**Product**
An indoor robot on wheels. It carries a six-axis arm with a two-finger gripper on a 1,000 mm lift. It fetches items from shelves and benches and sets them down elsewhere.

**Who needs it and why**
- Laboratories, small warehouses and training centres, where one person now walks between stations all day.
- It works among people, in aisles and rooms built for people.

**Handling**
- Payload 3 kg, also at full reach.
- Items up to 80 mm wide.
- Straight reach of at least 550 mm beyond the robot's front edge.
- Shelf heights from 600 to 1,300 mm.
- Full lift stroke within 6 s.
- Tool flange to ISO 9409-1-50-4-M6, so that buyers can fit other tools.

**Driving**
- At least 1.2 m/s on level floors; ramps up to 1:12.
- The base turns round within a 950 mm circle.

**Size and mass**
- Base no larger than 850 x 550 mm.
- No taller than 1,800 mm with the arm folded.
- No more than 125 kg, so that two people can push it.

**Power and environment**
- 24 V battery, 4 hours of mixed work.
- Indoor use, IP22.

**Safety**
- On an emergency stop or loss of power, arm, lift and gripped item stay where they are.
- Staff can free a trapped person and push the robot away with the main battery flat.
- It must see obstacles ahead and stop on contact.

**Service**
- Battery and drive electronics come out with the robot standing on its wheels.

**Business**
- 100 robots a year.
- Mid-priced: cost matters, but not at the expense of safety or reach.
- Processes and suppliers are open.

# The design

**What the brief asks in forces**

- Arm stretched out: the load sits 780 mm from the shoulder axis, so 3 x 9.81 x 0.78 = 23 Nm. With the arm's own mass I estimate 59 to 60 Nm at the shoulder, still to be tested.
- Lift: arm 10 kg, gripper 0.5, load 3 and carriage about 3.5 make 17 kg, or 170 N.
- Ramp, at the mass limit: (125 + 3) x 9.81 / 12 = 105 N.

**Standing and driving**

1. **Two driven wheels in the middle.** They turn the base on the spot within 828 mm. Four omnidirectional wheels would also move it sideways, which nobody asks for, and need four motors. Two 8 Nm hub motors on 170 mm wheels push with 2 x 8 / 0.085 = 188 N.

2. **Rockers, no springs.** With wheels and four casters fixed to one frame, the wheels would hang 275 / 12 / 2 = 11 mm above the foot of a 1:12 ramp. So each drive wheel shares a rocker with the rear caster behind it. The ramp tilts the rocker 3.2°; rubber stops allow 5°. Each tyre carries only about 180 N (estimate), so the ramp needs friction of 105 / 360 = 0.29.

3. **Column over the axle.** At the front edge it would gain reach, but the shoulder would hang about 240 mm ahead of the front casters. Here it stays 57 mm behind their swivel axes.

**Lifting 1,000 mm under an 1,800 mm ceiling**

4. **One fixed column.** Stroke and overrun 1,010, carriage 150 and two 40 mm buffers make 1,240 mm. On the base and belt box, with its cap, it ends at 1,622. A telescope would be lower when down, but needs a second set of guides.

5. **Ball screw, 20 x 10.** A 5 mm lead would need over 2,000 rpm for the 6 s stroke, about where a screw of this length whirls. With 10 mm, 1,500 rpm gives 250 mm/s. The 1.27 Nm motor lifts 680 N. It stands beside the screw on a 1:1 belt. The brake sits on the screw itself, so once closed it holds the carriage even with a broken belt. If the belt breaks in motion, the carriage sinks until the brake closes. The motor's own encoder wouldn't notice, so a second one on the screw, just above the brake, makes the lift drive close it; the drop is to be tested.

6. **Two size 20 rails, four blocks 120 mm apart.** The arm's moment of about 86 Nm loads each block with 86 / 0.12 / 2 = 360 N. The column is a 6063 extrusion; rail seats and shoulders are milled in one set-up, so the rails run parallel. A steel brace ties it to the deck up to 1,000 mm above the floor and carries most of the cabinet's electronics.

**An arm that hangs on an upright face**

7. **Bolted straight to the carriage.** An arm standing on a bracket would need an overhanging shelf and put the shoulder 140 mm above it. The price is that the first joint carries gravity when the arm points sideways.

8. **Two sizes of joint module.** Each has a hollow shaft, frameless motor, strain wave reducer, power-off brake, two encoders and driver board.

| Axis | Needs at rest (estimate) | Rated |
|---|---|---|
| J1, J2 | 60, 59 Nm | 0.7 x 120 x 0.72 = 60.5 Nm |
| J3 | 29 Nm | 60.5 Nm |
| J4 to J6 | 10 Nm | 0.2 x 100 x 0.72 = 14 Nm |

   The reducers bear 64 and 14 Nm on average. The brakes hold 0.62 x 120 = 74 Nm and 0.3 x 100 = 30 Nm.

9. **Links of 280 and 240 mm.** The upper tube, 62 mm with a 2 mm wall, sees about 10 MPa. The weakest section is the 4.7 mm neck of the large output flanges and pedestal. Its corners are rounded, and I estimate under 100 MPa there; 6061-T6 endures only about 95 in the long run, so fatigue must be worked out.

**Holding the item**

10. **Parallel fingers on a lead screw.** 250 N on the yoke gives each pad 250 / 2 x 14.5 / 52 = 35 N or more before friction. The steep screw would run back, so its motor has a brake.

**Power, leads and stopping**

11. **24 V, 40 Ah.** That is 960 Wh, or 240 W over 4 hours. The arm runs on 48 V, which keeps its leads thin. They pass through a drag chain, behind the arm plate and through the hollow joints.

12. **Joint brakes have their own supply.** The stop relay opens the drives' torque-off inputs, drops two contactors and cuts the joint brakes' rail. A back-driven arm motor therefore can't hold a joint brake open. A release unit with its own battery frees wheels, lift, one joint or gripper while a button is held.

13. **Sensing.** A laser scanner and depth camera look out of the front slot; a contact strip runs round the front.

**Making, at 100 a year**

- Frame, skirt and cabinet: laser-cut steel, bent or rolled, welded and powder coated. No press tools.
- Joint housings and elbow: seven sand castings a robot from five patterns, A356. They need 3.5 mm walls, 2 mm fillets and one core; only seats and holes are machined. Die-casting tools wouldn't pay at 700 castings.
- Flanges, cartridges and link tubes: turned 6061. Shafts and hubs: turned C45.
- Column and front cover: extruded, as about 125 m of each a year carries its die.
- Caps, light housings and rear surround: sintered PA12.
- Bought: motors, reducers, bearings, guides, screw, casters, battery, sensors and cased electronics.

**Assembly and service**

1. Weld and coat the frame; fit rockers and casters.
2. Lower the skirt, then the deck with rim, lights and camera; bolt the deck rails down.
3. Fit wheels and scanner from below; slide in tray and battery from the rear.
4. Build the lift on a bench and stand it on the rails. Add brace, electronics, cabinet and chain.
5. Build each joint in its housing, join the arm from the pedestal outward, plug the leads and close the caps.
6. Fit the gripper, calibrate and test the stops.

For service, two screws free the rear panel. Two thumb screws then free the battery drawer, and two more the tray below it.

**Check against the brief**

- 3 kg at full reach: to be tested. By estimate J1 has under 1% of its rated torque in hand at rest and J2 under 3%, so long holds with the arm stretched out may overheat them. After 5 s at rest the controller therefore closes their brakes, which hold 74 Nm. Bending the wrist to set the load 799 mm out adds 0.6 Nm from the load alone, more than J1 has in hand, so the large motor needs more torque.
- Gripping 3 kg: missed on smooth sides, where 2 x 35 x 0.5 = 35 N barely covers 29 N at rest. Items that heavy need a form that the fingers can hold. The grip screw needs a finer lead, worked out for the arm's acceleration; the fingers then close more slowly.
- Item width: met, 90 mm.
- Reach beyond the front: met, 621 mm from the bumper to the middle of the finger pads.
- Shelf heights: met; the shoulder travels from 475 to 1,475 mm.
- Lift stroke and time: met, 1,000 mm in 4 s plus ramps.
- Flange: met. The tool head is 80 mm across, which would keep off tools that centre on the standard's 63 mm outside, so it ends in a 63 mm step, 7 mm long, on a 12 mm floor.
- Speed: met, 1.5 m/s with the arm folded and the lift low. Ramp: drive force met; grip to be tested.
- Turning circle: met, 828 mm for the base.
- Base: met, 746 x 484 mm over bumper and screw heads. Height: met, 1,622 mm.
- Mass: not shown; I estimate 100 to 113 kg of the 125; to be weighed.
- 4 hours: to be tested. IP22: missed at the column's side slots, 16 mm wide where a 12.5 mm ball must stay out; they need brush strips. The floor's wheel and caster openings let such a ball in too, and need guards inside. Dripping water: to be tested.
- Holding on a stop: provided on every driven axis; to be tested.
- Freeing by hand: provided, except under the lift, which sinks with 170 N once freed and needs a hand crank to raise it; to be tested.
- Seeing obstacles ahead: provided; stopping distance to be tested. Stopping on contact: missed at speed. From 1.5 m/s the brakes' 2 x 15 / 0.085 = 353 N need at least 0.36 m for 113 kg, and the strip is 12 mm deep, so a safety-rated scanner must slow the robot first. Touch is sensed at the front for what meets the strip, 36 to 51 mm above the floor; missed higher up, at the rear and along most of the sides, which have no contact strip. The strip must run right round, with a second along the deck's edge that bridges the notches above the side lights and leaves the rear panel free; backing off must lead forward from a touch at the rear and stay blocked after one at the side, where staff push the robot free. Elsewhere, a jump in motor current stops wheels, lift and arm, at a force to be tested.
- Service on its wheels: met; the 170 mm drawer passes between frame sides 172 mm apart.
- Cost: not costed; parts and hours must be priced before release.

Weak spots, all still open:
- A rated sideways swing asks about 145 Nm of the 177 Nm that tip the robot (estimates). Software must limit speed and acceleration with the arm out. A closing brake, with the reducer's friction on its side, asks over 145 x 74 / 60.5 = 177 Nm until the arm stands, so a safety-rated monitor must enforce the speed limit; tipping tests set it.
- Two front casters and two rocker pivots are one support more than a rigid body needs, so a twisted floor can unload one. Tipping and tyre grip must be worked out for that case.
- The scanner hatch's screws leave only 26 mm above the floor. Buyers must say what sills it has to cross.

**To do next**

Not yet in the model that follows; all hold up its release:

1. Choose the arm's monitor.
2. Lay out the strips and change backing off.
3. Size the grip screw and the large motor.
4. Choose the scanner; add brush strips, guards and crank.

design.py (build123d, millimetres) builds the pieces and their assembly, and ends with product, the parts list, where each made piece names the folder of its shop programs. Its other words: bodies: what moves as one, the first standing still; joins: how the copies of a body hold; joints: a tree, each at 0 in the pose drawn; stops: copies that meet at the end of a range; loops: pins that close a linkage; couples: gears, screws, belts and cables; rolls: how it runs on the floor; cables: drawn only; order: each copy with the way it comes from, and how far; show: about six seconds of the product at work; along: threaded on before the wire is fixed; slings: cloth or cord fast to two bodies; yearly: how many are made in a year; spec: the ratings, loads, sizes and flows of such a product; drives: what moves each axis; tools: tool points with their payload. Part 1 of 6:

FILE: design.py
"""Mobile manipulator: differential base, 1000 mm lift column, six-axis arm and two-finger gripper.

The robot faces -x. Base, column and cabinet pieces stand on the floor under the drive axle, carriage
pieces on the first arm axis, joint pieces on their output seam, gripper pieces on the tool flange.
"""

import math
from contextlib import contextmanager
from functools import cache
from types import SimpleNamespace

from build123d import *


X, Y, Z = Vector(1, 0, 0), Vector(0, 1, 0), Vector(0, 0, 1)
SIDES = (-1, 1)
CUT, KEEP = Mode.SUBTRACT, Mode.INTERSECT
PITCH = {2: 0.4, 2.5: 0.45, 3: 0.5, 4: 0.7, 5: 0.8, 6: 1, 8: 1}  # ISO 261 coarse; M8 is fine, for sockets
CLEAR = {2: 2.4, 2.5: 2.9, 3: 3.4, 4: 4.5, 5: 5.5, 6: 6.6, 8: 9}  # ISO 273 medium
HEAD = {2: 3.8, 2.5: 4.5, 3: 5.5, 4: 7, 5: 8.5, 6: 10, 8: 13}  # ISO 4762
SPOT = {2: 4.2, 3: 6, 4: 8, 5: 9.5, 6: 11}  # counterbores
CONE = 2.24  # ISO 10642 head over thread
LEAD = 0.5  # lead-in chamfers
FIT, FINE = 0.04, 0.02  # come off a spigot; the fine one where it centres a reducer or carries the arm
CLIP_PLAY = 0.05
DOWEL_PLAY, DOWEL_TRAVEL = 0.04, 1  # the slot for a dowel that only clocks: its width over the pin, held to half of that each way, and its length over its width
CLINCH_HOLE = {4: 5.4, 5: 6.4}  # self-clinching nuts
KEYWAY = {12: (4, 2.5, 1.8), 14: (5, 3, 2.3)}  # DIN 6885 by shaft: key, depth in the shaft, depth in the hub


def sin(a): return math.sin(math.radians(a))
def cos(a): return math.cos(math.radians(a))
def tan(a): return math.tan(math.radians(a))
def around(r, z, angles): return [(r * cos(a), r * sin(a), z) for a in angles]
def evenly(count, first=0): return [first + 360 * k / count for k in range(count)]
def paired(xs, y, z): return [(x, side * y, z) for x in xs for side in SIDES]


# Base: body
BASE_X, BASE_Y, BASE_R, DECK_Z = 365, 230, 80, 260
CORNER_X, CORNER_Y = BASE_X - BASE_R, BASE_Y - BASE_R
SKIN, DECK_T = 1.5, 5
UNDER_DECK = DECK_Z - DECK_T
SKIRT_Z, SLOT_Z, RIM_Z = 36, 155, 214
BAND_Z, BAND_LOW, BAND_TOP = 186, 163, 200  # the black waist
WAIST_X, WAIST_STEP, RIM_STEP = -145, 50, -100
RIM_NOTCH_XS, RIM_NOTCH = (115, 170), 3
VENT_X, VENT_END, VENT_TOP, GILL_X, GILL_PITCH, GILLS = 62, 186, 176, 138, 9, 3
CREASE_X, CREASE_Z = 90, 62
TRIM_T, TRIM_LOW, TRIM_HIGH, TRIM_STEP = 2, 47, 60, 196
BUMPER_END, BUMPER_T, BUMPER_H = -277, 12, 15
BUMPER_LEAD = (-BASE_X, 30, SKIRT_Z + BUMPER_H / 2)
DOCK_Y, DOCK_Z = 48, 88
DOCK_SCREWS = paired((BASE_X + SKIN,), DOCK_Y - 7, DOCK_Z - 7)
NOSE_X, NOSE_Y, NOSE_GAP, INSERT_Z = -255, 46, 4, 141
STUDS = [(x, BASE_Y, 149) for x in (-115, 110, 250)]
FACET_X, FACET_HALF, FACET_Z = 8, 127, 229
FACET = UNDER_DECK - FACET_Z
LIGHT_Z, LIGHT_H, LIGHT_HALF, LIGHT_W, LENS_T = 211, 10, 109, 13, 2
LIGHT_BARS = [(-63, 63), *[(s * a, s * b) for a, b in ((69, 85), (90, 96), (101, 106)) for s in SIDES]]
MOUTH_ANGLE, PANEL_X, PANEL_Y, SILL_Z, BROW_X, BROW_Y, SPLAY = 13, 342, 144, 125, 328, 135, 40
PANEL_T, ROW_Z, AERIAL_Z = 2, 177, 203
PORT_Y, RESET_Y, RESET_Z, POWER_Y, STOP_Y, METER_Y, AERIAL_YS = -88, -54, 170, -28, 14, 80, (-100, -65, 118)
METER_W, METER_H = 60, 28
PANEL_EARS = [spot for z in (155, 205) for spot in paired((PANEL_X,), 130, z)]
PANEL_SCREWS = [(PANEL_X, y, z) for y in (-138, 0, 138) for z in (136, 219)] + PANEL_EARS
TAPPING_PILOT = 2.3  # for ST2.9 screws
LUG_L, LUG_W, LUG_T, LUG_HOLE = 30, 20, 5, 10.5
RIM_LUG_X, RIM_LUG_Y, SKIRT_LUG_X, SKIRT_LUG_Y = 237, 138, 140, 110
RIM_IN, SKIRT_IN = SKIN + LUG_HOLE, SKIN + LUG_L - LUG_HOLE
RIM_SCREWS = paired((-RIM_LUG_X, RIM_LUG_X), BASE_Y - RIM_IN, DECK_Z) + paired((RIM_IN - BASE_X,), RIM_LUG_Y, DECK_Z)
FACET_SCREWS, BROW_SCREWS = paired((0,), 192, DECK_Z), paired((319,), 100, DECK_Z)

# Base: frame and running gear
PLATE, FLOOR_INSET = 4, 10
FLOOR_Z = SKIRT_Z - PLATE
SKIRT_SCREWS = paired((-SKIRT_LUG_X, SKIRT_LUG_X), BASE_Y - SKIRT_IN, FLOOR_Z) + paired((SKIRT_IN - BASE_X, BASE_X - SKIRT_IN), SKIRT_LUG_Y, FLOOR_Z)
FRAME_Y, FRAME_FRONT, FRAME_REAR, HORN_X, HORN_Z = 86, -195, 295, -330, 80
BEARER_W, BEARER_T, BEARER_Y = 20, 8, 96
BULKHEAD_T, BULKHEAD_XS = 3, (FRAME_FRONT + 3, -80)
BEAM_X, BEAM_Y, BEAM_TOP = PANEL_X - 9, 98, SILL_Z + 6
# The scanner's hatch in the floor: front, rear and half width of the opening, then of the plate under it
HATCH_Z, HATCH_WAY, HATCH_PLATE = FLOOR_Z - PLATE, (-341, -279, 51), (-353, -267, 64)
HATCH_SCREWS = paired((-330, -290), 58, HATCH_Z)
CASTER_X, CASTER_Y, CASTER_H, CASTER_D, CASTER_TRAIL, CASTER_HOLES, CASTER_T, CASTER_HALF = 275, 160, 72, 50, 20, 19, 5, 26
CASTERS, FRONT_WELL, REAR_WELL = paired((-CASTER_X, CASTER_X), CASTER_Y, 0), 94, 102
WHEEL_D, WHEEL_W, WHEEL_Y, AXLE_D, AXLE_FLATS, AXLE_END = 170, 50, 190, 16, 13, 98
AXLE_Z, HUB_BRAKE_D, HUB_BRAKE_L = WHEEL_D / 2, 70, 21
# Each swing arm is a rocker with the drive wheel at its nose and the rear caster at its tail. No spring lifts the body, and it can't heel:
# it stands on the front casters and the two pivots, which lie low so that driving and braking hardly change the tyre's load
SWING_Y, SWING_W, SWING_TOP, SWING_NOSE, SWING_KNEE = 111, 36, 104, -24, 76
PIVOT_X, PIVOT_Z, PIVOT_D, BUSH_D, BUSH_FLANGE = 140, 54, 12, 16, 2.5
SWING_TILT = 5  # 12 mm each way at tyre and caster; a 1:12 ramp takes 3 degrees
CLAMP_Z = AXLE_Z - AXLE_FLATS / 2
SWING_LOW = CLAMP_Z + 0.3  # the axle stands proud, so that its cap squeezes it
LUG_Y, RIB_X, RIB_H = 2 * SWING_Y - FRAME_Y - PLATE, 58, 20
PIVOT_FLOAT, PIVOT_BOSS, PIVOT_TAB = 1.5, 14, 20  # the pin's end play takes up the scatter of the weldment
PIVOT_GRIP, PIVOT_CLIP = LUG_Y + PLATE - FRAME_Y + PIVOT_FLOAT, (9, 18.5, 1.1)  # DIN 6799: groove, outside, thickness
CLAMP_X, CLAMP_T = 14, 10
SHOE_T = 6
SHOE_TOP, SHOE_SCREWS = CASTER_H + SHOE_T, paired((CASTER_X - 16, CASTER_X + 16), 9, CASTER_H)
BUMP_D, BUMP_L, BUMP_R = 16, 34, 3
BUMP_XS = [PIVOT_X + s * (((z - PIVOT_Z) / cos(SWING_TILT) + PIVOT_Z - SKIRT_Z - BUMP_L) / tan(SWING_TILT) - BUMP_D / 2 + BUMP_R) for s, z in zip(SIDES, (SWING_LOW, SHOE_TOP))]
# The bay behind the second bulkhead opens to the rear: the battery lies on a drawer at the sill's height, the electronics on a tray under it.
# Each has two tongues in the bulkhead and two thumb screws at its rear
BAY_X, TONGUE_L, TONGUE_W, TONGUE_Y = BULKHEAD_XS[1] + BULKHEAD_T, 8, 16, 62
DRAWER_Z, DRAWER_T, DRAWER_Y, DRAWER_BACK, LEDGE_Y, LEDGE_BACK = SILL_Z - 2, 4, FRAME_Y - 1, 320, 76, 302
DRAWER_TOP = DRAWER_Z + DRAWER_T
TRAY_T, TRAY_Y, TRAY_BACK = 4, LEDGE_Y - 2, 290
TRAY_TOP = SKIRT_Z + TRAY_T
DRAWER_SCREWS, TRAY_SCREWS = paired((DRAWER_BACK - 9,), TONGUE_Y, DRAWER_TOP), paired((TRAY_BACK - 11,), TONGUE_Y, TRAY_TOP)
LOOM_X, LOOM_Y, LOOM_BACK = -62, 50, -36  # the drawer's notch, where the tray's leads rise
BATTERY_X, BATTERY_L, BATTERY_W, BATTERY_H, STRAP_T = 130, 280, 160, 85, 2
FOAM_T, FOAM_FITTED = 3, 2
PLUG_L, PLUG_YS, PLUG_ZS = 22, (35, 75), (20, 38)
STRAP_SCREWS = [(BATTERY_X + s * (BATTERY_L / 2 + 13), 0, DRAWER_TOP) for s in SIDES]
SCANNER_X, SCANNER_D, SCANNER_TOP, SCANNER_EARS = -310, 56, 190, 38
CAMERA_X, CAMERA_Z, CAMERA_TILT, CAMERA_DEEP, CAMERA_SCREW_Y, HANGER_Z, HANGER_T = -359, 208, 15, 25, 22.5, 238, 2  # it sees from 14 degrees down to 44 up
CAMERA = Pos(CAMERA_X, 0, CAMERA_Z) * Rot(0, CAMERA_TILT, 0) * Pos(CAMERA_DEEP, 0, 0)
SCANNER_POSTS, POST_L = paired((SCANNER_X - 20, SCANNER_X + 20), 41, FLOOR_Z), 75
SCANNER_Z = FLOOR_Z + POST_L + TRAY_T
CHASSIS_AT, CHASSIS_L, CHASSIS_W, CHASSIS_HOLES, BOARD_T = (215, -37), 100, 70, paired((-45, 45), 30, 0), 1.6
CHASSIS_PLUGS = {"supply": (30, 26), "relay": (15, 26), "computer": (0, 26), "right light": (-15, 26), "rear light": (-30, 26),
                 "receiver": (30, -26), "wheel drive": (15, -26), "meter": (0, -26), "left light": (-15, -26)}
DECK_HOLE_X, DECK_HOLE_D = 200, 44
# Cased electronics: length, width, height and place of the middle
DECK_UNITS = {"Isolator": (40, 36, 36, 250, -90), "Main fuse": (56, 48, 32, 204, -90), "Contactor": (46, 36, 48, 202, 90), "Contactor-2": (46, 36, 48, 246, 90),
              "Precharge module": (40, 30, 20, 262, 0)}  # behind the cabinet's door, lying across the robot
TRAY_UNITS = {"Wheel drive": (140, 90, 34, 65, -27), "Converter 19 V": (58, 50, 22, 40, 47), "Converter 12 V": (58, 50, 22, 150, 47), "Receiver": (32, 24, 12, 238, 38)}
CABINET_UNITS = {"Arm controller": (245, 180, 45, 760, -32), "Release unit": (120, 56, 70, 700, 92), "Computer": (140, 130, 50, 530, -50), "Router": (100, 70, 25, 530, 80),
                 "Lift drive": (100, 70, 35, 368, -80), "Stop relay": (100, 45, 85, 368, 0), "Terminal block": (100, 50, 45, 368, 80)}
EAR, EAR_T = 7, 2

# Deck rails: 20 x 40 profile with 6 mm slots
RAIL_Y, RAIL_FRONT, RAIL_L, RAIL_H, SLOT_W, SLOT_LIP, SLOT_DEEP = 86, -305, 340, 20, 6.2, 1.8, 6.1
RAIL_TOP = DECK_Z + RAIL_H
RAIL_NOSE_X, *RAIL_BOLT_XS = range(RAIL_FRONT + 20, RAIL_FRONT + RAIL_L, 100)
DECK_BOLT_X = 275

# Lift
COLUMN_Y, COLUMN_BACK, COLUMN_MOUTH, COLUMN_WALL, COLUMN_Z, COLUMN_TOP, CAP_TOP = 85, 27, -34, 3.5, 355, 1595, 1622
COVER_FRONT, COVER_BACK, COVER_T, COVER_TOP = -66, -50, 2.5, 1605
COLUMN_PORTS, COVER_PORT, CAP_SEAT = ((-27, 79), (18, 77)), (-56, 77), COLUMN_TOP + 15
COVER_SCREWS, COVER_KNOB = paired((COVER_FRONT,), 42, COLUMN_TOP + 5), (COVER_PORT[0], COLUMN_Y, 1570)
BACK_GROOVE_Y, CAP_RECESS_Y, CAP_RECESS_Z, FOOT_HOLE = 40, 62, COLUMN_TOP + 13, (-42, 80)
BACK_Y, BACK_ZS = 73, [z + dz for z in range(385, 1400, 200) for dz in (-8, 8)] + [1572]
GUIDE_Y, GUIDE_SEAT, GUIDE_W, GUIDE_H, GUIDE_Z, GUIDE_L, GUIDE_PITCH = 50, -2, 20, 15.5, 375, 1200, 60
DATUM_Y, DATUM_W, DATUM_H, SEAT_STOCK = GUIDE_Y + GUIDE_W / 2, 4, 3, 0.8  # the shoulders that the rails lie against
COLUMN_DOWELS = paired((GUIDE_SEAT + 5.5,), GUIDE_Y, COLUMN_Z)
GUIDE_HOLES = [GUIDE_Z + GUIDE_PITCH / 2 + GUIDE_PITCH * k for k in range(GUIDE_L // GUIDE_PITCH)]
BLOCK_H, BLOCK_W, BLOCK_L, BLOCK_HOLES, BLOCK_Z = 28, 42, 50, 16, 60
SCREW_X, SCREW_D, SCREW_LEAD, JOURNAL_D, DRIVE_END_D, NUT_D, NUT_Z, NUT_H = -8, 20, 10, 15, 12, 36, 25, 50
NUT_CIRCLE = 47  # DIN 69051-5
NUT_SCREWS = [(SCREW_X + x, y, z) for x, y, z in around(NUT_CIRCLE / 2, NUT_Z, evenly(4, 45))]
SADDLE_BACK, SADDLE_FRONT, WING_BACK, CHEEK_FRONT, SEAT_X = GUIDE_SEAT - BLOCK_H, -48, -36, -68, -78
CARRIAGE_Y, CARRIAGE_H, CHEEK_T, CARRIAGE_Z = 96, 150, 9, 853
CHEEK_Y = CARRIAGE_Y - CHEEK_T / 2
CHEEK_SCREWS = [(SEAT_X, s * CHEEK_Y, z) for s in SIDES for z in (-60, -20, 20, 60)]
CHEEK_DOWELS = [(CHEEK_FRONT, s * CHEEK_Y, s * 40) for s in SIDES]
BLOCK_SCREWS = [(SADDLE_FRONT, s * GUIDE_Y + t * BLOCK_HOLES, u * BLOCK_Z) for s in SIDES for t in SIDES for u in SIDES]
HOUSING_SCREWS = [(SADDLE_FRONT, s * 22, z) for s in SIDES for z in (NUT_Z + 23, NUT_Z + 43)]
BUFFER_D, BUFFER_L, STROKE, OVERRUN = 16, 40, 1000, 5  # the buffers stand an overrun beyond each end of the stroke
LIFT_DOWN = COLUMN_Z + BUFFER_L + CARRIAGE_H / 2 - CARRIAGE_Z
LIFT_UP = LIFT_DOWN + STROKE + 2 * OVERRUN
LOW_BUFFERS, HIGH_BUFFERS = paired((-40,), 45, COLUMN_Z), paired((-26,), 19, COLUMN_TOP)
LIMIT_PAST = 2  # a limit sensor sees the end of a guide block this far beyond the stroke, ahead of the buffer
LIMIT_REACH = BLOCK_Z + BLOCK_L / 2 + LIMIT_PAST - OVERRUN
SENSOR_Y, SENSOR_ZS = -35, (CARRIAGE_Z + LIFT_DOWN - LIMIT_REACH, 460, CARRIAGE_Z + LIFT_UP + LIMIT_REACH)  # lower limit, home, upper limit
SENSOR_EXIT = (COLUMN_BACK, -43, 560)
FOOT_Y, FOOT_BACK, FOOT_TOE, TOE_T, FOOT_BEVEL = 96, 32, -95, 6.5, 12
FOOT_BOLT_Y, TOE_BOLT_X = RAIL_Y - RAIL_H / 2, -76
BOX_Y, BOX_BACK, BOX_TOP, BOX_ROOF, BOX_WALL = 42, 122, 330, 322, 9  # belt box
BELT_COVER_SCREWS = paired((TOE_BOLT_X,), 30, RAIL_TOP + TOE_T)
MOTOR_X, MOTOR_SQUARE, MOTOR_PILOT, MOTOR_SHAFT, MOTOR_L = 77, 60, 50, 14, 130  # 60 mm servo flange
MOTOR_PLATE_T, BELT_SLACK, BELT_TAKE_UP = 5, 7, 2  # the motor slides forward to take the belt, and back to tension it
SLIDE_Z = BOX_TOP - MOTOR_PLATE_T
SLIDE_SCREWS = paired((MOTOR_X - 22, MOTOR_X + 22), BOX_Y - BOX_WALL / 2, SLIDE_Z)
MOTOR_SCREWS = [(MOTOR_X + x, y, BOX_TOP) for x, y, _ in around(35, 0, evenly(4, 45))]
PULLEY_TEETH, BELT_PITCH, BELT_W, PULLEY_Z, PULLEY_W = 24, 5, 15, 299, 20  # HTD 5M
PULLEY_R = PULLEY_TEETH * BELT_PITCH / 2 / math.pi
THRUST_D, THRUST_W, RETAINER_T = 32, 9, 5  # 7002
RETAINER_Z = COLUMN_Z + 0.2  # the outer rings stand proud, so that the retainer clamps them
THREAD_Z, TOP_BEARING_Z = RETAINER_Z - 2 * THRUST_W, COLUMN_TOP + 1
RETAINER_SCREWS = [(SCREW_X + x, y, COLUMN_Z) for x in (-16, 16) for y in (-16, 16)]
LIFT_BRAKE_D, LIFT_BRAKE_L, LIFT_BRAKE_Z, SCREW_FLATS = 56, 14.5, RETAINER_Z + RETAINER_T, 18  # on the screw, so that it holds without the belt
LEAD_ZS = [LIFT_BRAKE_Z + 10] + [z + 6 for z in SENSOR_ZS]
LIFT_RING_D, LIFT_RING_T, LIFT_RING_Z = 48, 4, LIFT_BRAKE_Z + LIFT_BRAKE_L + 3  # the screw's encoder ring is pushed up to the end of the flats
ENCODER_SCREWS = [(GUIDE_SEAT, 36.5, LIFT_RING_Z + dz) for dz in (3, 19)]
ENCODER_LEAD, ENCODER_EXIT = (GUIDE_SEAT, 36.5, LIFT_RING_Z + 11), (COLUMN_BACK, 43, 580)
CHAIN_Y, CHAIN_W, CHAIN_T, CHAIN_PITCH, CHAIN_FRONT, CHAIN_REAR, CHAIN_LOOP = -128, 53, 19, 28, -57, 2, 1186
CHAIN_FIXED, CHAIN_MOVING, CHAIN_HOLES, BRACKET_T = 385, 844, 12, 3
UPPER_BRACKET_SCREWS = [(-40, -CARRIAGE_Y, z) for z in (-24, 27)]
LOWER_BRACKET_SCREWS = [(4, -COLUMN_Y, z) for z in (366, 378)]

# Cabinet
CABINET_FRONT, CABINET_BACK, CABINET_Y, CABINET_R, CABINET_TOP, KNEE_Z, LEAN, HOOD_R = 36, 298, 170, 45, 1092, 815, 30, 50
THROAT_Y, SEAM = 84, 0.75
DOOR_Y, DOOR_LOW, DOOR_HIGH, DOOR_R = 112, 300, 790, 12
THROAT_SEAL_X, SEAL_PRESS, FLAP_T = 16.5, 0.3, 2  # rubber lips close the throat round the column
BATTEN_T, BATTEN_Z, LATCH_Z, LATCH_DEEP, MAGNET_Y, PEG_Y = 2, 320, 768, 14, 80, 40
DOOR_LAP, DOOR_LEDGE_T, DOOR_FLANGE = 7, 4, 14  # the ledge leaves room for the seal and the latches' push
DOOR_SEAT = CABINET_BACK - SKIN - DOOR_LEDGE_T
LATCH_L = LATCH_DEEP + DOOR_LEDGE_T
LID_Y, LID_LOW, LID_HIGH, LID_R = 154, 14, 272, 50
LID_LAP, LID_LEDGE, LID_FLANGE, STUD_INSET, GASKET_T = 7, 4, 28, 21, 2
LID_STUDS = [(s * x, y, 0) for s in SIDES for x, y in ((MAGNET_Y, LID_LOW + STUD_INSET), (LID_Y - STUD_INSET, (LID_LOW + LID_HIGH) / 2), (MAGNET_Y, LID_HIGH - STUD_INSET))]
CABINET_FOOT, CABINET_SLIDE = 35, 7  # it is lowered, and slid forward under the heads of two studs
CABINET_STUDS, CABINET_SCREWS = (paired(xs, CABINET_Y - 23, DECK_Z) for xs in ((116,), (175, 229)))
GROMMET_AT, GROMMET_D = (CABINET_FRONT, -106, 322), 25
BRACE_T, BRACE_Y, BRACE_BACK, BRACE_TOP, BRACE_FOOT, BRACE_WASHER_T = 3, 58, 130, 1000, 110, 3
BRACE_ZS, BRACE_FEET = (393, 593, 793, 977), paired((60, 105), BEARER_Y, DECK_Z)
BOARD_Y, BOARD_LOW, BOARD_HIGH, BACKPLATE_T = 125, 295, 925, 5
BACKPLATE_SCREWS = [(BRACE_BACK, s * 36, z) for s in SIDES for z in (306, 614, 914)]

# Arm
SHOULDER, UPPER_ARM, FOREARM, WRIST, HAND = 140, 280, 240, 102, 100
SHOULDER_ANGLE, ELBOW_ANGLE = 59.5, 118  # below straight ahead; bend
BASE_FLANGE_D, BASE_FLANGE_T, BASE_CIRCLE = 128, 10, 110
SEAM_GAP, SPIGOT, FLANGE_Z, GEAR_Z, TUBE_FLANGE, TUBE_PILOT, RING_T = 0.5, 9, 0, 8, 4, 3, 3.5
CAST_WALL, WEB_T, RIM_T = 3.5, 7, 7.5
SHAFT_D, SHAFT_BORE, SHAFT_FLATS, SHAFT_COLLAR, BEARING_D, BEARING_W, SEAL_D, CABLE_TUBE = 17, 13, 16, 19, 26, 5, 23, 12
SEAT_D, JOURNAL = BEARING_D + FINE, SHAFT_D + 0.01  # outer rings are bonded where they come to lie; inner rings are pressed, m5
NOSE_D, NOSE_SEAL_D, SEAL_W, TUBE_BUSH_D, TUBE_BUSH_L, HAT_PILOT, OUTPUT_THREAD = 15, 21, 3, 14, 6, 1, 9
NOSE_Z = GEAR_Z - SEAL_W + 0.3
WAVE_BORE = JOURNAL - 0.025  # N6 on m5 holds the reducer's thrust both ways; it is pressed on against the shaft's rear end
TUBE_BUSH_PRESS, TUBE_BUSH_PLAY = 0.05, 0.08  # the play is what is left once the press has closed the bore
TUBE_BUSH_BORE = round(CABLE_TUBE + TUBE_BUSH_PLAY + TUBE_BUSH_PRESS * TUBE_BUSH_D / CABLE_TUBE, 2)
# J1 to J3 take a size 20 cup component set with its catalogue's mounting sizes, on a crossed-roller bearing of its own:
# the hat unit of that size is as wide as the housing
SPLINE_D, SPLINE_W, SPLINE_PILOT, SPLINE_CIRCLE, SPLINE_SCREWS, CUP_L = 70, 7.5, 54, 62, evenly(16), 21.5
BOSS_D, BOSS_BORE, BOSS_T, BOSS_CIRCLE, BOSS_SCREWS = 32, 16, 3, 24, evenly(8, 22.5)
CROSS_BORE, CROSS_D, CROSS_W, CROSS_Z, CROSS_SHOULDER, CROSS_NIP = 35, 60, 10, -0.5, 41, 0.02  # both rings stand proud by the nip, so that they are clamped
SHIM_T, SHIM_Z = 0.2, CROSS_Z + CROSS_W  # a shim behind each ring is picked to the measured stack, for a nip of 0.01 to 0.02
CROSS_SEAT_Z, BOSS_Z = SHIM_Z + SHIM_T, SHIM_Z + 2
SHIMS = {"Inner shim": (CROSS_BORE + 0.5, CROSS_SHOULDER), "Outer shim": (SPLINE_PILOT, CROSS_D - 0.2)}
SPLINE_Z = BOSS_Z + CUP_L
CROWN_BORE = SPLINE_D + 0.4
CLAMP_RING_T, HEADS_D, HEADS_Z, RELIEF_R, RELIEF_Z, CARRIER_Z, COLLAR_T, TUBE_SEAL_D = 6, 36, -3.8, 32.4, -2.5, 16, 4, 18
NECK_R, HEADS_R, RELIEF_DEEP = 5, 1.5, CROSS_Z - RELIEF_Z  # the arm hangs on the neck between relief and heads' recess, so both its corners are rounded
NECK_ANGLE = math.degrees(math.acos(1 - RELIEF_DEEP / NECK_R))
POST_R, POSTS, BRAKE_FLANGE, READER_D, DRIVER_D, DRIVER_HOLE, SPACER_L = 22.5, evenly(3, 60), 3, 52, 58, 14, 6
RING_GAP, ENCODER_T, RING_LIP, RING_HUB = 0.7, 2.8, 0.6, 4.8  # each encoder ring is pushed on until its lip stops, which sets its air gap
CAP_SCREWS, COLLAR_SCREWS, COLLAR_PINS, COLLAR_PIN, COLLAR_DRAW = evenly(4, 45), (45, 90, 135, 225, 270, 315), (67.5, 292.5), 4, 0.05
# The driver board lies with its parts toward the motor and its sockets toward the cap. The three power sockets lie along chords,
# so that their plugs slide in over the board and stay inside the housing's rim
DRIVER_TURN, MOTOR_LEAD, MOTOR_PEG = 150, 210, 2.16  # the last is the Micro-Fit socket's peg
DRIVER_SCREWS = around(POST_R, BOARD_T, [a - DRIVER_TURN for a in POSTS])
SOCKETS = {"tube power": (-15, -12.7, 77), "branch power": (19.3, 0.8, 262), "motor": (3.6, 14.2, 180), "brake": (9.2, -10.8, 82), "encoders": (10, 6.9, 352),
           "tube bus": (-24.2, 1, 174), "branch bus": (-4, -14.2, 342)}  # place on the board, and the way that it faces
OVER_EDGE = {"branch power": 15, "branch bus": 80, "brake": 30, "encoders": 315}  # angle in the joint at which a lead passes the board's edge


class Module(SimpleNamespace):
    """One size of joint. z runs from the output seam to the cap, and the branch points along +x."""
    __hash__ = object.__hash__

    def __init__(self, **sizes):
        super().__init__(**sizes)
        self.bore = self.r - 5  # reducer seat and spigot
        self.land = self.r - 10  # seal land
        self.gear_end = GEAR_Z + self.gear_l
        self.ledge = self.plate_z + 7
        self.stator_z = self.gear_end + 10
        self.motor_end = self.stator_z + self.stator_l + 2
        self.brake_z = self.motor_end + 6
        self.reader_z = self.brake_z + BRAKE_FLANGE + self.post_l
        self.driver_z = self.reader_z + BOARD_T + SPACER_L
        self.shaft_end, self.tube_end = self.reader_z - RING_GAP - RING_LIP, self.reader_z + BOARD_T + RING_GAP + RING_HUB - RING_LIP
        self.lead_r, self.fixed_r, self.cap_r = self.stator_d / 2 - 3.3, self.r - 8, self.r - 3.7
        self.tube_screws, self.fixed_screws = (evenly(n, 180 / n) for n in (self.tube_count, self.fixed_count))
        self.tube_z = self.face_z + 1
        if self.hat:
            self.race, self.recess, self.output_r, self.output_screws = self.ring + 0.5, self.r - 12.8, self.ring - 3, evenly(self.output_count, 180 / self.output_count)


# plate_z: the bearing plate's rim; wave_z: where the shaft enters the wave generator; face_z: where the cables leave
LARGE = Module(name="Large", r=45, length=115, branch_z=59, branch=52, tube=62, tube_wall=2, tube_r=37.5, tube_count=12,
               gear_l=32, plate_z=44, wave_z=26.5, face_z=CROSS_Z - 3, fixed_count=12, stator_d=60, stator_l=20, rotor_d=33, post_l=15, spigot_wall=6,
               hat=False, size=20, ratio=120, cup=25.5, brake_d=48, disc_d=37, mark=-1)
SMALL = Module(name="Small", r=40, length=102, branch_z=55, branch=47, tube=54, tube_wall=2, tube_r=33, tube_count=8,
               gear_l=28, plate_z=36, wave_z=GEAR_Z + 3, face_z=FLANGE_Z, fixed_count=8, output_count=8, stator_d=50, stator_l=14, rotor_d=27, post_l=12, spigot_wall=6,
               hat=True, size=14, ratio=100, cup=17.5, ring=25, brake_d=39, disc_d=33, mark=1)
PEDESTAL_L = SHOULDER - LARGE.branch_z
ELBOW_IN, ELBOW_OUT = 52, 50
BLEND = 2  # cast fillets
MARK_D, MARK_Z = 2.5, 4  # each joint's zero mark
TUBE_DOWEL = 90  # clocks each end of a link tube
BOX_Z0, BOX_Z1, BOX_W, BOX_R, SOCKET_ZS, BOX_SCREW_ZS = -67, -4, 36, 62, (-58, -40), (-24, -12)
HEAD_L, HEAD_FLOOR, HEAD_STEP = HAND - SMALL.branch_z, 12, 7
ISO_CIRCLE, ISO_PILOT, ISO_RIM, ISO_DOWEL = 50, 31.5, 63, 6  # ISO 9409-1-50-4-M6
TOOL_SOCKET_Z, TOOL_MARK_Z, TOOL_MARK_ANGLE = -26, -35, 102
TOOL_IO_Y, TOOL_IO_H = -19, 10

# Gripper: z runs from the tool flange to the tips, and the fingers open along x
CAN_D, CAN_L, CAN_BORE, CAN_FLOOR, PALM_D, PALM_T = 68, 49, 63, 4, 66, 6
PALM_Z, PALM_SCREWS = CAN_L + PALM_T, evenly(4, 45)
CRANK_AT, LINK_AT, LINK_L, LINK_W, LINK_T, OPEN_ANGLE, OPENING = (24, 90), (10.5, 109), 52, 8.4, 12, 50, 90
SHUT_ANGLE = math.degrees(math.asin(sin(OPEN_ANGLE) - OPENING / 2 / LINK_L))
TAIL_ANGLE = (OPEN_ANGLE - SHUT_ANGLE) / 2  # the tail swings this far to each side
GAP, CHEEK, PIN_D, DISC_Z, DISC_R, NECK, COVER_H = 6.2, 3, 4, 92, 31, 24, 10
FINGER_GRIP, FINGER_CLIP = 2 * (GAP + CHEEK) + 0.2, (3.2, 7, 0.6)  # DIN 6799
CHEEK_SCREWS_AT = [(s * 19, 68) for s in SIDES]
YOKE_PIN, YOKE_X, YOKE_L, TAIL_T, TAIL_L = 9.5, 13, 19, 6, 18.5
YOKE_Z = CRANK_AT[1] + (CRANK_AT[0] - YOKE_PIN) * tan(TAIL_ANGLE)
YOKE_TRAVEL = 2 * (YOKE_Z - CRANK_AT[1])
YOKE_TOP = LINK_AT[1] - LINK_W / 2 - YOKE_Z  # meets the links' eyes when the fingers are open
REACH = (LINK_L * sin(OPEN_ANGLE), LINK_L * cos(OPEN_ANGLE))
KNUCKLES = [(x + REACH[0], z + REACH[1]) for x, z in (CRANK_AT, LINK_AT)]
PAD_Z, TIP_Z, PAD_T = 147.5, 172, 2
GRIP_LEAD, GRIP_MOTOR_Z, GRIP_MOTOR_L, PALM_RECESS = 4, PALM_Z - 5, 42, 52  # the motor has a brake, as the lead is too steep to hold
GRIP_SCREWS = [(s * 18, 0, GRIP_MOTOR_Z) for s in SIDES]


# ---------------------------------------------------------------- sketches and features


def outline(corners):
    """A closed sketch through corners (x, y) or (x, y, radius)."""
    at, runs = [Vector(c[0], c[1]) for c in corners], []
    for k, corner in enumerate(corners):
        here, radius = at[k], corner[2] if len(corner) > 2 else 0
        if not radius:
            runs.append([here])
            continue
        back, on = (at[k - 1] - here).normalized(), (at[(k + 1) % len(at)] - here).normalized()
        half = back.get_angle(on) / 2
        runs.append([here + back * (radius / tan(half)), here + (back + on).normalized() * (radius / sin(half) - radius), here + on * (radius / tan(half))])
    edges = []
    for run, following in zip(runs, runs[1:] + runs[:1]):
        if len(run) == 3:
            edges.append(Edge.make_three_point_arc(*run))
        if (following[0] - run[-1]).length > 1e-6:
            edges.append(Edge.make_line(run[-1], following[0]))
    return Face(Wire(edges))


def rect(x0, x1, y0, y1, r=0):
    return outline([(x0, y0, r), (x1, y0, r), (x1, y1, r), (x0, y1, r)])


def disc(d, x=0, y=0):
    return Face(Wire.make_circle(d / 2, Plane((x, y, 0))))


def both_halves(corners):
    """The corners and their mirror image across y = 0, as one run."""
    return corners + [(c[0], -c[1], *c[2:]) for c in reversed(corners)]


def strip(path, t):
    """The section of a bent sheet: path is one face, with its radii, and the metal lies to its left."""
    at, other = [Vector(c[0], c[1]) for c in path], []
    ways = [(b - a).normalized() for a, b in zip(at, at[1:])]
    for k, corner in enumerate(path):
        a, b = ways[max(k - 1, 0)], ways[min(k, len(ways) - 1)]
        spot = at[k] + Z.cross(a + b) * (t / (1 + a.dot(b)))
        other.append((spot.X, spot.Y, corner[2] - math.copysign(t, a.cross(b).Z) if len(corner) > 2 else 0))
    return outline(list(path) + other[::-1])


def pull(sketch, plane, start, end, mode=Mode.ADD):
    extrude(plane.offset(start) * sketch, amount=end - start, dir=plane.z_dir, mode=mode)


def along_x(sketch, x0, x1, mode=Mode.ADD): pull(sketch, Plane.YZ, x0, x1, mode)  # sketched in y, z
def along_y(sketch, y0, y1, mode=Mode.ADD): pull(sketch, Plane.XZ, -y1, -y0, mode)  # sketched in x, z
def along_z(sketch, z0, z1, mode=Mode.ADD): pull(sketch, Plane.XY, z0, z1, mode)  # sketched in x, y


def turned(corners, mode=Mode.ADD, place=Location()):
    """Revolves corners (r, z) about z. A third number is a fillet's radius or, if negative, a chamfer."""
    run = []
    for k, c in enumerate(corners):
        if len(c) > 2 and c[2] < 0:
            here = Vector(c[0], c[1])
            run += [tuple(here - (Vector(n[0], n[1]) - here).normalized() * c[2])[:2] for n in (corners[k - 1], corners[(k + 1) % len(corners)])]
        else:
            run.append(c)
    add(place * Solid.revolve(Plane.XZ * outline(run), 360, Axis.Z), mode=mode)


def sleeve(inner, outer, z0, z1, mode=Mode.ADD):
    turned([(inner / 2, z0), (outer / 2, z0), (outer / 2, z1), (inner / 2, z1)], mode)


def aim(at, way):
    """The place whose z axis points along way."""
    return Plane(tuple(at), z_dir=tuple(way)).location


def moved(spots, way, by):
    return [tuple(Vector(spot) + way * by) for spot in spots]


def sink_tool(spots, way, corners):
    tool = Solid.revolve(Plane.XZ * outline(corners), 360, Axis.Z)
    add([aim(spot, way) * tool for spot in spots], mode=CUT)


def drilled(spots, way, d, depth, head=0, sink=0, blind=False, reamed=False):
    """Holes that are entered from the side way. head and sink: a counterbore; head alone: a countersink."""
    r = d / 2
    if sink:
        mouth = [(0, 0), (head / 2, 0), (head / 2, -sink), (r, -sink)]
    elif head:
        mouth = [(0, 1), (head / 2, 1), (head / 2, 0), (r, r - head / 2)]
    else:
        mouth = [(0, 0), (r, 0)]
    sink_tool(spots, way, mouth + [(r, -depth), (0, -depth - blind * r * tan(31))])


def tapped(spots, way, m, depth, blind=False):
    """Threads at their major diameter; a blind one is drilled two pitches deeper."""
    core, end = (m - PITCH[m]) / 2, depth + 2 * PITCH[m]
    floor = [(core, -depth), (core, -end), (0, -end - core * tan(31))] if blind else [(0, -depth)]
    sink_tool(spots, way, [(0, 0), (m / 2, 0), (m / 2, -depth)] + floor)


def slotted(spot, way, toward, width, depth):
    """A short slot that is entered from the side way, and points at the spot toward."""
    r, end = width / 2, (width + DOWEL_TRAVEL) / 2
    pull(rect(-end, end, -r, r, r), Plane(spot, x_dir=Vector(toward) - Vector(spot), z_dir=way), -depth, 0, CUT)


def dowel_seats(spots, way, d, depth, blind=False):
    """For two dowels that stand in the mating piece: a reamed hole locates, and a slot clocks."""
    hole, slot = spots
    drilled([hole], way, d, depth, blind=blind, reamed=True)
    slotted(slot, way, hole, d + DOWEL_PLAY, depth)


def at_z(spots, z): return [(s[0], s[1], z) for s in spots]
def at_x(spots, x): return [(x, s[1], s[2]) for s in spots]
def ears(length, x, y, z): return [(x + s * (length / 2 + EAR), y, z) for s in SIDES]
def spots_on(place, spots): return [tuple((place * Pos(spot)).position) for spot in spots]


# ---------------------------------------------------------------- base: frame and running gear


def base_plan(inset=0):
    return rect(inset - BASE_X, BASE_X - inset, inset - BASE_Y, BASE_Y - inset, BASE_R - inset)


def rear_mouth(play=0):
    """What the rear recess takes out of the plan: its sides are square to the corner radii."""
    return outline(both_halves([(CORNER_X, play - CORNER_Y), (CORNER_X + 100 * cos(MOUTH_ANGLE), play - CORNER_Y - 100 * sin(MOUTH_ANGLE))]))


def make_floor():
    """Wheels, axle caps and scanner go in from below."""
    with BuildPart() as part:
        with BuildSketch(Plane.XY.offset(FLOOR_Z)):
            add(base_plan(FLOOR_INSET))
            for s in SIDES:
                add(rect(-WHEEL_D / 2 - 3, WHEEL_D / 2 + 3, s * (WHEEL_Y - WHEEL_W / 2 - 5), s * (BASE_Y + 10), 8), mode=CUT)
                add(rect(-HUB_BRAKE_D / 2 - 4, HUB_BRAKE_D / 2 + 4, s * (WHEEL_Y - WHEEL_W / 2 - HUB_BRAKE_L - 4), s * WHEEL_Y, 3), mode=CUT)
                add(rect(-CLAMP_X - 9, CLAMP_X + 9, s * (SWING_Y - SWING_W / 2), s * WHEEL_Y, 3), mode=CUT)
                with Locations((PIVOT_X, s * (LUG_Y + PLATE / 2))):
                    Rectangle(PIVOT_TAB + 0.4, PLATE + 0.4, mode=CUT)
            for x, well in ((-CASTER_X, FRONT_WELL), (CASTER_X, REAR_WELL)):
                with Locations(*paired((x,), CASTER_Y + well / 2, 0)):
                    SlotCenterToCenter(well, well, rotation=90, mode=CUT)
            x0, x1, y = HATCH_WAY
            add(rect(x0, x1, -y, y, 3), mode=CUT)
        extrude(amount=PLATE)
        drilled(at_z(SKIRT_SCREWS, SKIRT_Z), Z, CLEAR[4], PLATE)
        tapped(at_z(HATCH_SCREWS, SKIRT_Z) + paired(BUMP_XS, SWING_Y, SKIRT_Z), Z, 4, PLATE)
        tapped(at_z(TRAY_SCREWS, SKIRT_Z), Z, 5, PLATE)
    return part.part


def make_scanner_hatch():
    x0, x1, y = HATCH_PLATE
    with BuildPart() as part:
        along_z(rect(x0, x1, -y, y, 5), HATCH_Z, FLOOR_Z)
        drilled(at_z(HATCH_SCREWS, FLOOR_Z), Z, CLEAR[4], PLATE)
        tapped(SCANNER_POSTS, Z, 4, PLATE)
    return part.part


def make_frame_side():
    top, low, high = UNDER_DECK - BEARER_T, DRAWER_Z - 14, DRAWER_Z + 12
    with BuildPart() as part:
        with BuildSketch(Plane.XZ):
            add(outline([(HORN_X, SKIRT_Z), (BEAM_X, SKIRT_Z), (BEAM_X, BEAM_TOP), (FRAME_REAR, BEAM_TOP, 8), (FRAME_REAR, top), (FRAME_FRONT, top), (FRAME_FRONT, HORN_Z, 8), (HORN_X, HORN_Z, 8)]))
            for window in ((-170, -100, 60, top - 22), (-58, 120, high, top - 22), (160, FRAME_REAR - 22, high, top - 22), (-58, 70, 58, low), (210, LEDGE_BACK, 58, low)):
                add(rect(*window, 14), mode=CUT)
        extrude(amount=-PLATE)
        drilled([(PIVOT_X, PLATE, PIVOT_Z)], Y, PIVOT_D + 0.2, PLATE)
    return part.part


def make_bulkhead():
    half = TONGUE_W / 2 + 1
    with BuildPart() as part:
        with BuildSketch(Plane.YZ):
            add(rect(-FRAME_Y, FRAME_Y, SKIRT_Z, UNDER_DECK))
            for z0, z1 in ((TRAY_TOP + 10, DRAWER_Z - 10), (DRAWER_TOP + 10, UNDER_DECK - 22)):
                add(rect(16 - FRAME_Y, FRAME_Y - 16, z0, z1, 8), mode=CUT)
            for z0, z1 in ((SKIRT_Z, TRAY_TOP), (DRAWER_Z, DRAWER_TOP)):
                add([rect(s * TONGUE_Y - half, s * TONGUE_Y + half, z0 - 0.4, z1 + 0.4) for s in SIDES], mode=CUT)
        extrude(amount=BULKHEAD_T)
    return part.part


def make_rear_beam():
    """Ties the frame's sides under the drawer; its horns back the rear panel against a blow on the stop button."""
    with BuildPart() as part:
        with BuildSketch(Plane.YZ.offset(BEAM_X)):
            add(rect(-BEAM_Y, BEAM_Y, SKIRT_Z, BEAM_TOP))
            add(rect(-FRAME_Y, FRAME_Y, DRAWER_Z, BEAM_TOP), mode=CUT)
            add(rect(16 - FRAME_Y, FRAME_Y - 16, SKIRT_Z + 20, DRAWER_Z - 20, 8), mode=CUT)
        extrude(amount=BULKHEAD_T)
    return part.part


def make_drawer_ledge():
    """The drawer slides on it, and the tray lifts out between its legs."""
    with BuildPart() as part:
        along_z(outline(both_halves([(BEAM_X, FRAME_Y), (BAY_X, FRAME_Y), (BAY_X, LEDGE_Y), (LEDGE_BACK, LEDGE_Y, 3)])), DRAWER_Z - PLATE, DRAWER_Z)
        tapped(at_z(DRAWER_SCREWS, DRAWER_Z), Z, 5, PLATE)
    return part.part


def make_bearer():
    with BuildPart() as part:
        along_z(rect(FRAME_FRONT, FRAME_REAR, -BEARER_W / 2, BEARER_W / 2, 2), -BEARER_T, 0)
        tapped([(x, 0, 0) for x in RAIL_BOLT_XS], Z, 5, BEARER_T)
        tapped([(x, 0, 0) for x in (DECK_BOLT_X, *sorted({f[0] for f in BRACE_FEET}))], Z, 6, BEARER_T)
    return part.part


def make_scanner_plate():
    with BuildPart() as part:
        along_z(rect(SCANNER_X - 28, SCANNER_X + 28, -48, 48, 4), SCANNER_Z - TRAY_T, SCANNER_Z)
        drilled(at_z(SCANNER_POSTS, SCANNER_Z), Z, CLEAR[4], TRAY_T)
        tapped(paired((SCANNER_X,), SCANNER_EARS, SCANNER_Z), Z, 4, TRAY_T)
    return part.part

def make_caster_bracket():
    """Carries a front caster. Its legs run on to the frame's side as ribs."""
    leg, t = FRONT_WELL / 2 + 3, CASTER_T
    with BuildPart() as part:
        along_y(strip([(-leg, SKIRT_Z), (-leg, CASTER_H, t), (leg, CASTER_H, t), (leg, SKIRT_Z)], t), -CASTER_HALF, CASTER_HALF)
        for x in (-leg - t, leg):
            along_x(rect(FRAME_Y + PLATE - CASTER_Y, -CASTER_HALF, SKIRT_Z, SKIRT_Z + 22), x, x + t)
        tapped(paired((-CASTER_HOLES, CASTER_HOLES), CASTER_HOLES, CASTER_H + t), Z, 5, t)
    return part.part


def make_caster_shoe():
    """Reaches out from a swing arm's tail to its caster."""
    inboard = SWING_Y - CASTER_Y
    with BuildPart() as part:
        along_z(rect(-CASTER_HALF, CASTER_HALF, inboard - SWING_W / 2, CASTER_HALF, 4), CASTER_H, SHOE_TOP)
        drilled([(x - CASTER_X, y + inboard, SHOE_TOP) for x, y, _ in SHOE_SCREWS], Z, CLEAR[6], SHOE_T)
        tapped(paired((-CASTER_HOLES, CASTER_HOLES), CASTER_HOLES, SHOE_TOP), Z, 5, SHOE_T)
    return part.part


def make_pivot_lug():
    """Its tab places it in the floor plate, and its ribs run under the swing arm to the frame's side."""
    side, top = FRAME_Y + PLATE - LUG_Y, SKIRT_Z + RIB_H
    with BuildPart() as part:
        along_z(strip([(-RIB_X, side), (-RIB_X, 0, PLATE), (RIB_X, 0, PLATE), (RIB_X, side)], PLATE), SKIRT_Z, top)
        along_y(outline([(12 - RIB_X, top), (RIB_X - 12, top), (12, PIVOT_Z + 18, 12), (-12, PIVOT_Z + 18, 12)]), 0, PLATE)
        along_y(rect(-PIVOT_TAB / 2, PIVOT_TAB / 2, FLOOR_Z + 0.5, SKIRT_Z), 0, PLATE)
        drilled([(0, PLATE, PIVOT_Z)], Y, PIVOT_D + 0.2, PLATE)
    return part.part


def make_swing_arm():
    """A rubber stop under each end limits its tilt."""
    tail, low, front, rear = CASTER_X + CASTER_HALF, PIVOT_Z - PIVOT_BOSS, PIVOT_X - SWING_KNEE, PIVOT_X + SWING_KNEE
    belly = [(SWING_NOSE, SWING_LOW), (front, SWING_LOW, 20), (PIVOT_X - PIVOT_BOSS, low, 20), (PIVOT_X + PIVOT_BOSS, low, 20), (rear, SHOE_TOP, 20), (tail, SHOE_TOP)]
    back = [(tail, SWING_TOP, 6), (rear, SWING_TOP, 20), (PIVOT_X, PIVOT_Z + PIVOT_BOSS, 20), (front, SWING_TOP, 20), (SWING_NOSE, SWING_TOP, 6)]
    with BuildPart() as part:
        along_y(outline(belly + back), -SWING_W / 2, SWING_W / 2)
        along_y(rect(-AXLE_D / 2 - 0.05, AXLE_D / 2 + 0.05, SWING_LOW, CLAMP_Z + AXLE_FLATS), -SWING_W, SWING_W, CUT)
        drilled([(PIVOT_X, SWING_W / 2, PIVOT_Z)], Y, BUSH_D, SWING_W, reamed=True)
        tapped([(s * CLAMP_X, 0, SWING_LOW) for s in SIDES], -Z, 6, 13, blind=True)
        tapped(at_z(SHOE_SCREWS, SHOE_TOP), -Z, 6, 14, blind=True)
    return part.part


def make_axle_cap():
    with BuildPart() as part:
        along_z(rect(-CLAMP_X - 8, CLAMP_X + 8, -SWING_W / 2 + 3, SWING_W / 2 - 3, 4), 0, CLAMP_T)
        drilled([(s * CLAMP_X, 0, CLAMP_T) for s in SIDES], Z, CLEAR[6], CLAMP_T)
    return part.part


def clip_pin(d, grip, head, head_t, clip, tip):
    """A headed pin with a DIN 6799 groove; the head bears on z = 0."""
    r, groove, end = (d - FIT) / 2, clip[0] / 2, -grip - clip[2] - CLIP_PLAY
    with BuildPart() as part:
        turned([(0, head_t), (head / 2, head_t, -0.3), (head / 2, 0), (r, 0), (r, -grip), (groove, -grip), (groove, end), (r, end), (r, end - tip, -0.3), (0, end - tip)])
    return part.part


def make_pivot_pin():
    return clip_pin(PIVOT_D, PIVOT_GRIP, 18, 4, PIVOT_CLIP, 2)


def make_battery_strap():
    half, foot, top, r = BATTERY_L / 2 + 1, BATTERY_L / 2 + 21, BATTERY_H + FOAM_FITTED, STRAP_T
    with BuildPart() as part:
        along_y(strip([(-foot, 0), (-half, 0, 2 * r), (-half, top, r), (half, top, r), (half, 0, 2 * r), (foot, 0)], STRAP_T), -20, 20)
        drilled([(x - BATTERY_X, 0, STRAP_T) for x, _, _ in STRAP_SCREWS], Z, CLEAR[4], STRAP_T)
    return part.part


def bay_plate(half, back):
    """Half of a plate in the bay, from its rear corner to the inside of its tongue, which tapers to find its slot."""
    tip, outer, inner = BAY_X - TONGUE_L, TONGUE_Y + TONGUE_W / 2, TONGUE_Y - TONGUE_W / 2
    return [(back, half, 4), (BAY_X + 1, half, 2), (BAY_X + 1, outer), (tip + 4, outer), (tip, outer - 3), (tip, inner + 3), (tip + 4, inner), (BAY_X + 1, inner)]


def make_battery_drawer():
    """It is pulled by its upturned lip; the notch in its front leaves the looms behind."""
    t = DRAWER_T
    with BuildPart() as part:
        along_z(outline(both_halves(bay_plate(DRAWER_Y, DRAWER_BACK) + [(BAY_X + 1, LOOM_Y), (LOOM_BACK, LOOM_Y, 8)])), DRAWER_Z, DRAWER_TOP)
        along_y(strip([(DRAWER_BACK - t, DRAWER_Z), (DRAWER_BACK + 2.5 * t, DRAWER_Z, 2 * t), (DRAWER_BACK + 2.5 * t, DRAWER_Z + 24)], t), -25, 25)
        drilled(DRAWER_SCREWS, Z, CLEAR[5], t)
        tapped(STRAP_SCREWS, Z, 4, t)
    return part.part


def make_tray():
    with BuildPart() as part:
        along_z(outline(both_halves(bay_plate(TRAY_Y, TRAY_BACK))), SKIRT_Z, TRAY_TOP)
        drilled(TRAY_SCREWS, Z, CLEAR[5], TRAY_T)
        tapped([e for l, w, h, x, y in TRAY_UNITS.values() for e in ears(l, x, y, TRAY_TOP)], Z, 4, TRAY_T)
        tapped([(CHASSIS_AT[0] + x, CHASSIS_AT[1] + y, TRAY_TOP) for x, y, _ in CHASSIS_HOLES], Z, 3, TRAY_T)
    return part.part


def make_chassis_board():
    with BuildPart() as part:
        along_z(rect(-CHASSIS_L / 2, CHASSIS_L / 2, -CHASSIS_W / 2, CHASSIS_W / 2, 3), 0, BOARD_T)
        drilled(at_z(CHASSIS_HOLES, BOARD_T), Z, 3.2, BOARD_T)
    return part.part


# ---------------------------------------------------------------- base: body


def slanted(x0, x1, z0, z1):
    """A slot whose ends lean back at 45 degrees."""
    return outline([(x0, z0), (x1, z0), (x1 + z1 - z0, z1), (x0 + z1 - z0, z1)])


def make_skirt():
    """One strip, rolled at the four corners and butt-welded behind the dock cover."""
    spike, rise = BAND_TOP - 0.5, BAND_LOW - SLOT_Z
    with BuildPart() as part:
        with BuildSketch(Plane.XY.offset(SKIRT_Z)):
            add(base_plan())
            add(base_plan(SKIN), mode=CUT)
            add(rect(CORNER_X, BASE_X, -0.2, 0.2), mode=CUT)
        extrude(amount=spike - SKIRT_Z)
        top_edge = [(-BASE_X - 1, SLOT_Z), (WAIST_X, SLOT_Z), (WAIST_X + spike - SLOT_Z, spike), (WAIST_X + spike - SLOT_Z + 6, spike), (WAIST_X + rise + 6, BAND_LOW),
                    (WAIST_STEP, BAND_LOW), (WAIST_STEP + BAND_Z - BAND_LOW, BAND_Z), (BASE_X + 1, BAND_Z)]
        along_y(outline(top_edge + [(BASE_X + 1, DECK_Z), (-BASE_X - 1, DECK_Z)]), -BASE_Y, BASE_Y, CUT)
        along_z(rear_mouth(), SILL_Z - 3.3, DECK_Z, CUT)
        with BuildSketch(Plane.XZ):
            add(slanted(VENT_X, VENT_END, BAND_LOW, BAND_LOW + 2.5))
            add(slanted(VENT_END - 20, VENT_END, BAND_LOW, VENT_TOP))
            for k in range(GILLS):
                add(slanted(GILL_X + 4 + k * GILL_PITCH, GILL_X + 6.5 + k * GILL_PITCH, BAND_LOW + 4.5, VENT_TOP))
            add(strip([(CREASE_X, TRIM_LOW + 2), (CREASE_X + 12, CREASE_Z - 1), (TRIM_STEP + 12, CREASE_Z - 1)], SKIN))
        extrude(amount=BASE_Y, both=True, mode=CUT)
        for side in SIDES:
            drilled([(x, side * y, z) for x, y, z in STUDS], Y * side, 3, SKIN)
        drilled([BUMPER_LEAD], -X, 4, SKIN)
        drilled(at_x(DOCK_SCREWS, BASE_X), X, TAPPING_PILOT, SKIN)
    return part.part


def make_shelf():
    """The floor of the scanner slot."""
    x, y = BASE_X - SKIN, BASE_Y - SKIN
    with BuildPart() as part:
        with BuildSketch(Plane.XY.offset(SLOT_Z - SKIN)):
            add(outline(both_halves([(-x, -y, BASE_R - SKIN), (WAIST_X, -y), (WAIST_X, 3 - y), (NOSE_X + 9, -NOSE_Y)])))
            with Locations((SCANNER_X, 0)):
                Circle(SCANNER_D / 2 + 2, mode=CUT)
        extrude(amount=SKIN)
    return part.part


def make_lug():
    with BuildPart() as part:
        along_z(rect(-LUG_HOLE, LUG_L - LUG_HOLE, -LUG_W / 2, LUG_W / 2), 0, LUG_T)
        tapped([(0, 0, LUG_T)], Z, 4, LUG_T)
    return part.part


def make_dock_cover():
    with BuildPart() as part:
        along_x(outline([(-DOCK_Y, SKIRT_Z), (DOCK_Y, SKIRT_Z), (DOCK_Y, DOCK_Z, 8), (-DOCK_Y, DOCK_Z, 8)]), BASE_X, BASE_X + SKIN)
        drilled(DOCK_SCREWS, X, CLEAR[3], SKIN)
    return part.part


def side_insert(side):
    """Black wall of the scanner slot, which runs on as the waist band."""
    x, y = BASE_X - SKIN, BASE_Y - SKIN
    with BuildPart() as part:
        along_z(strip([(NOSE_X, -NOSE_GAP), (NOSE_X, -NOSE_Y, 3.5), (WAIST_X, -y, 3.5), (x, -y, BASE_R - SKIN), (x, 0)], SKIN), INSERT_Z, UNDER_DECK - 0.5)
        along_z(rear_mouth(), 0, DECK_Z, CUT)
        along_z(rect(-BASE_X, WAIST_X + 6, -BASE_Y, 0), 0, SLOT_Z, CUT)
        along_z(rect(FACET_X - LIGHT_HALF - 4, BASE_X, -BASE_Y, 0), LIGHT_Z - LIGHT_W / 2 - 2, DECK_Z, CUT)
        along_z(outline([(-178, -BASE_Y), (0, -BASE_Y), (0, -123)]), RIM_Z + 6, DECK_Z, CUT)  # clears the light housing
        drilled([(sx, SKIN + SKIN - sy, sz) for sx, sy, sz in STUDS], Y, CLEAR[4], SKIN)
        if side > 0:
            mirror(about=Plane.XZ, mode=Mode.REPLACE)
    return part.part


def make_left_insert(): return side_insert(-1)
def make_right_insert(): return side_insert(1)
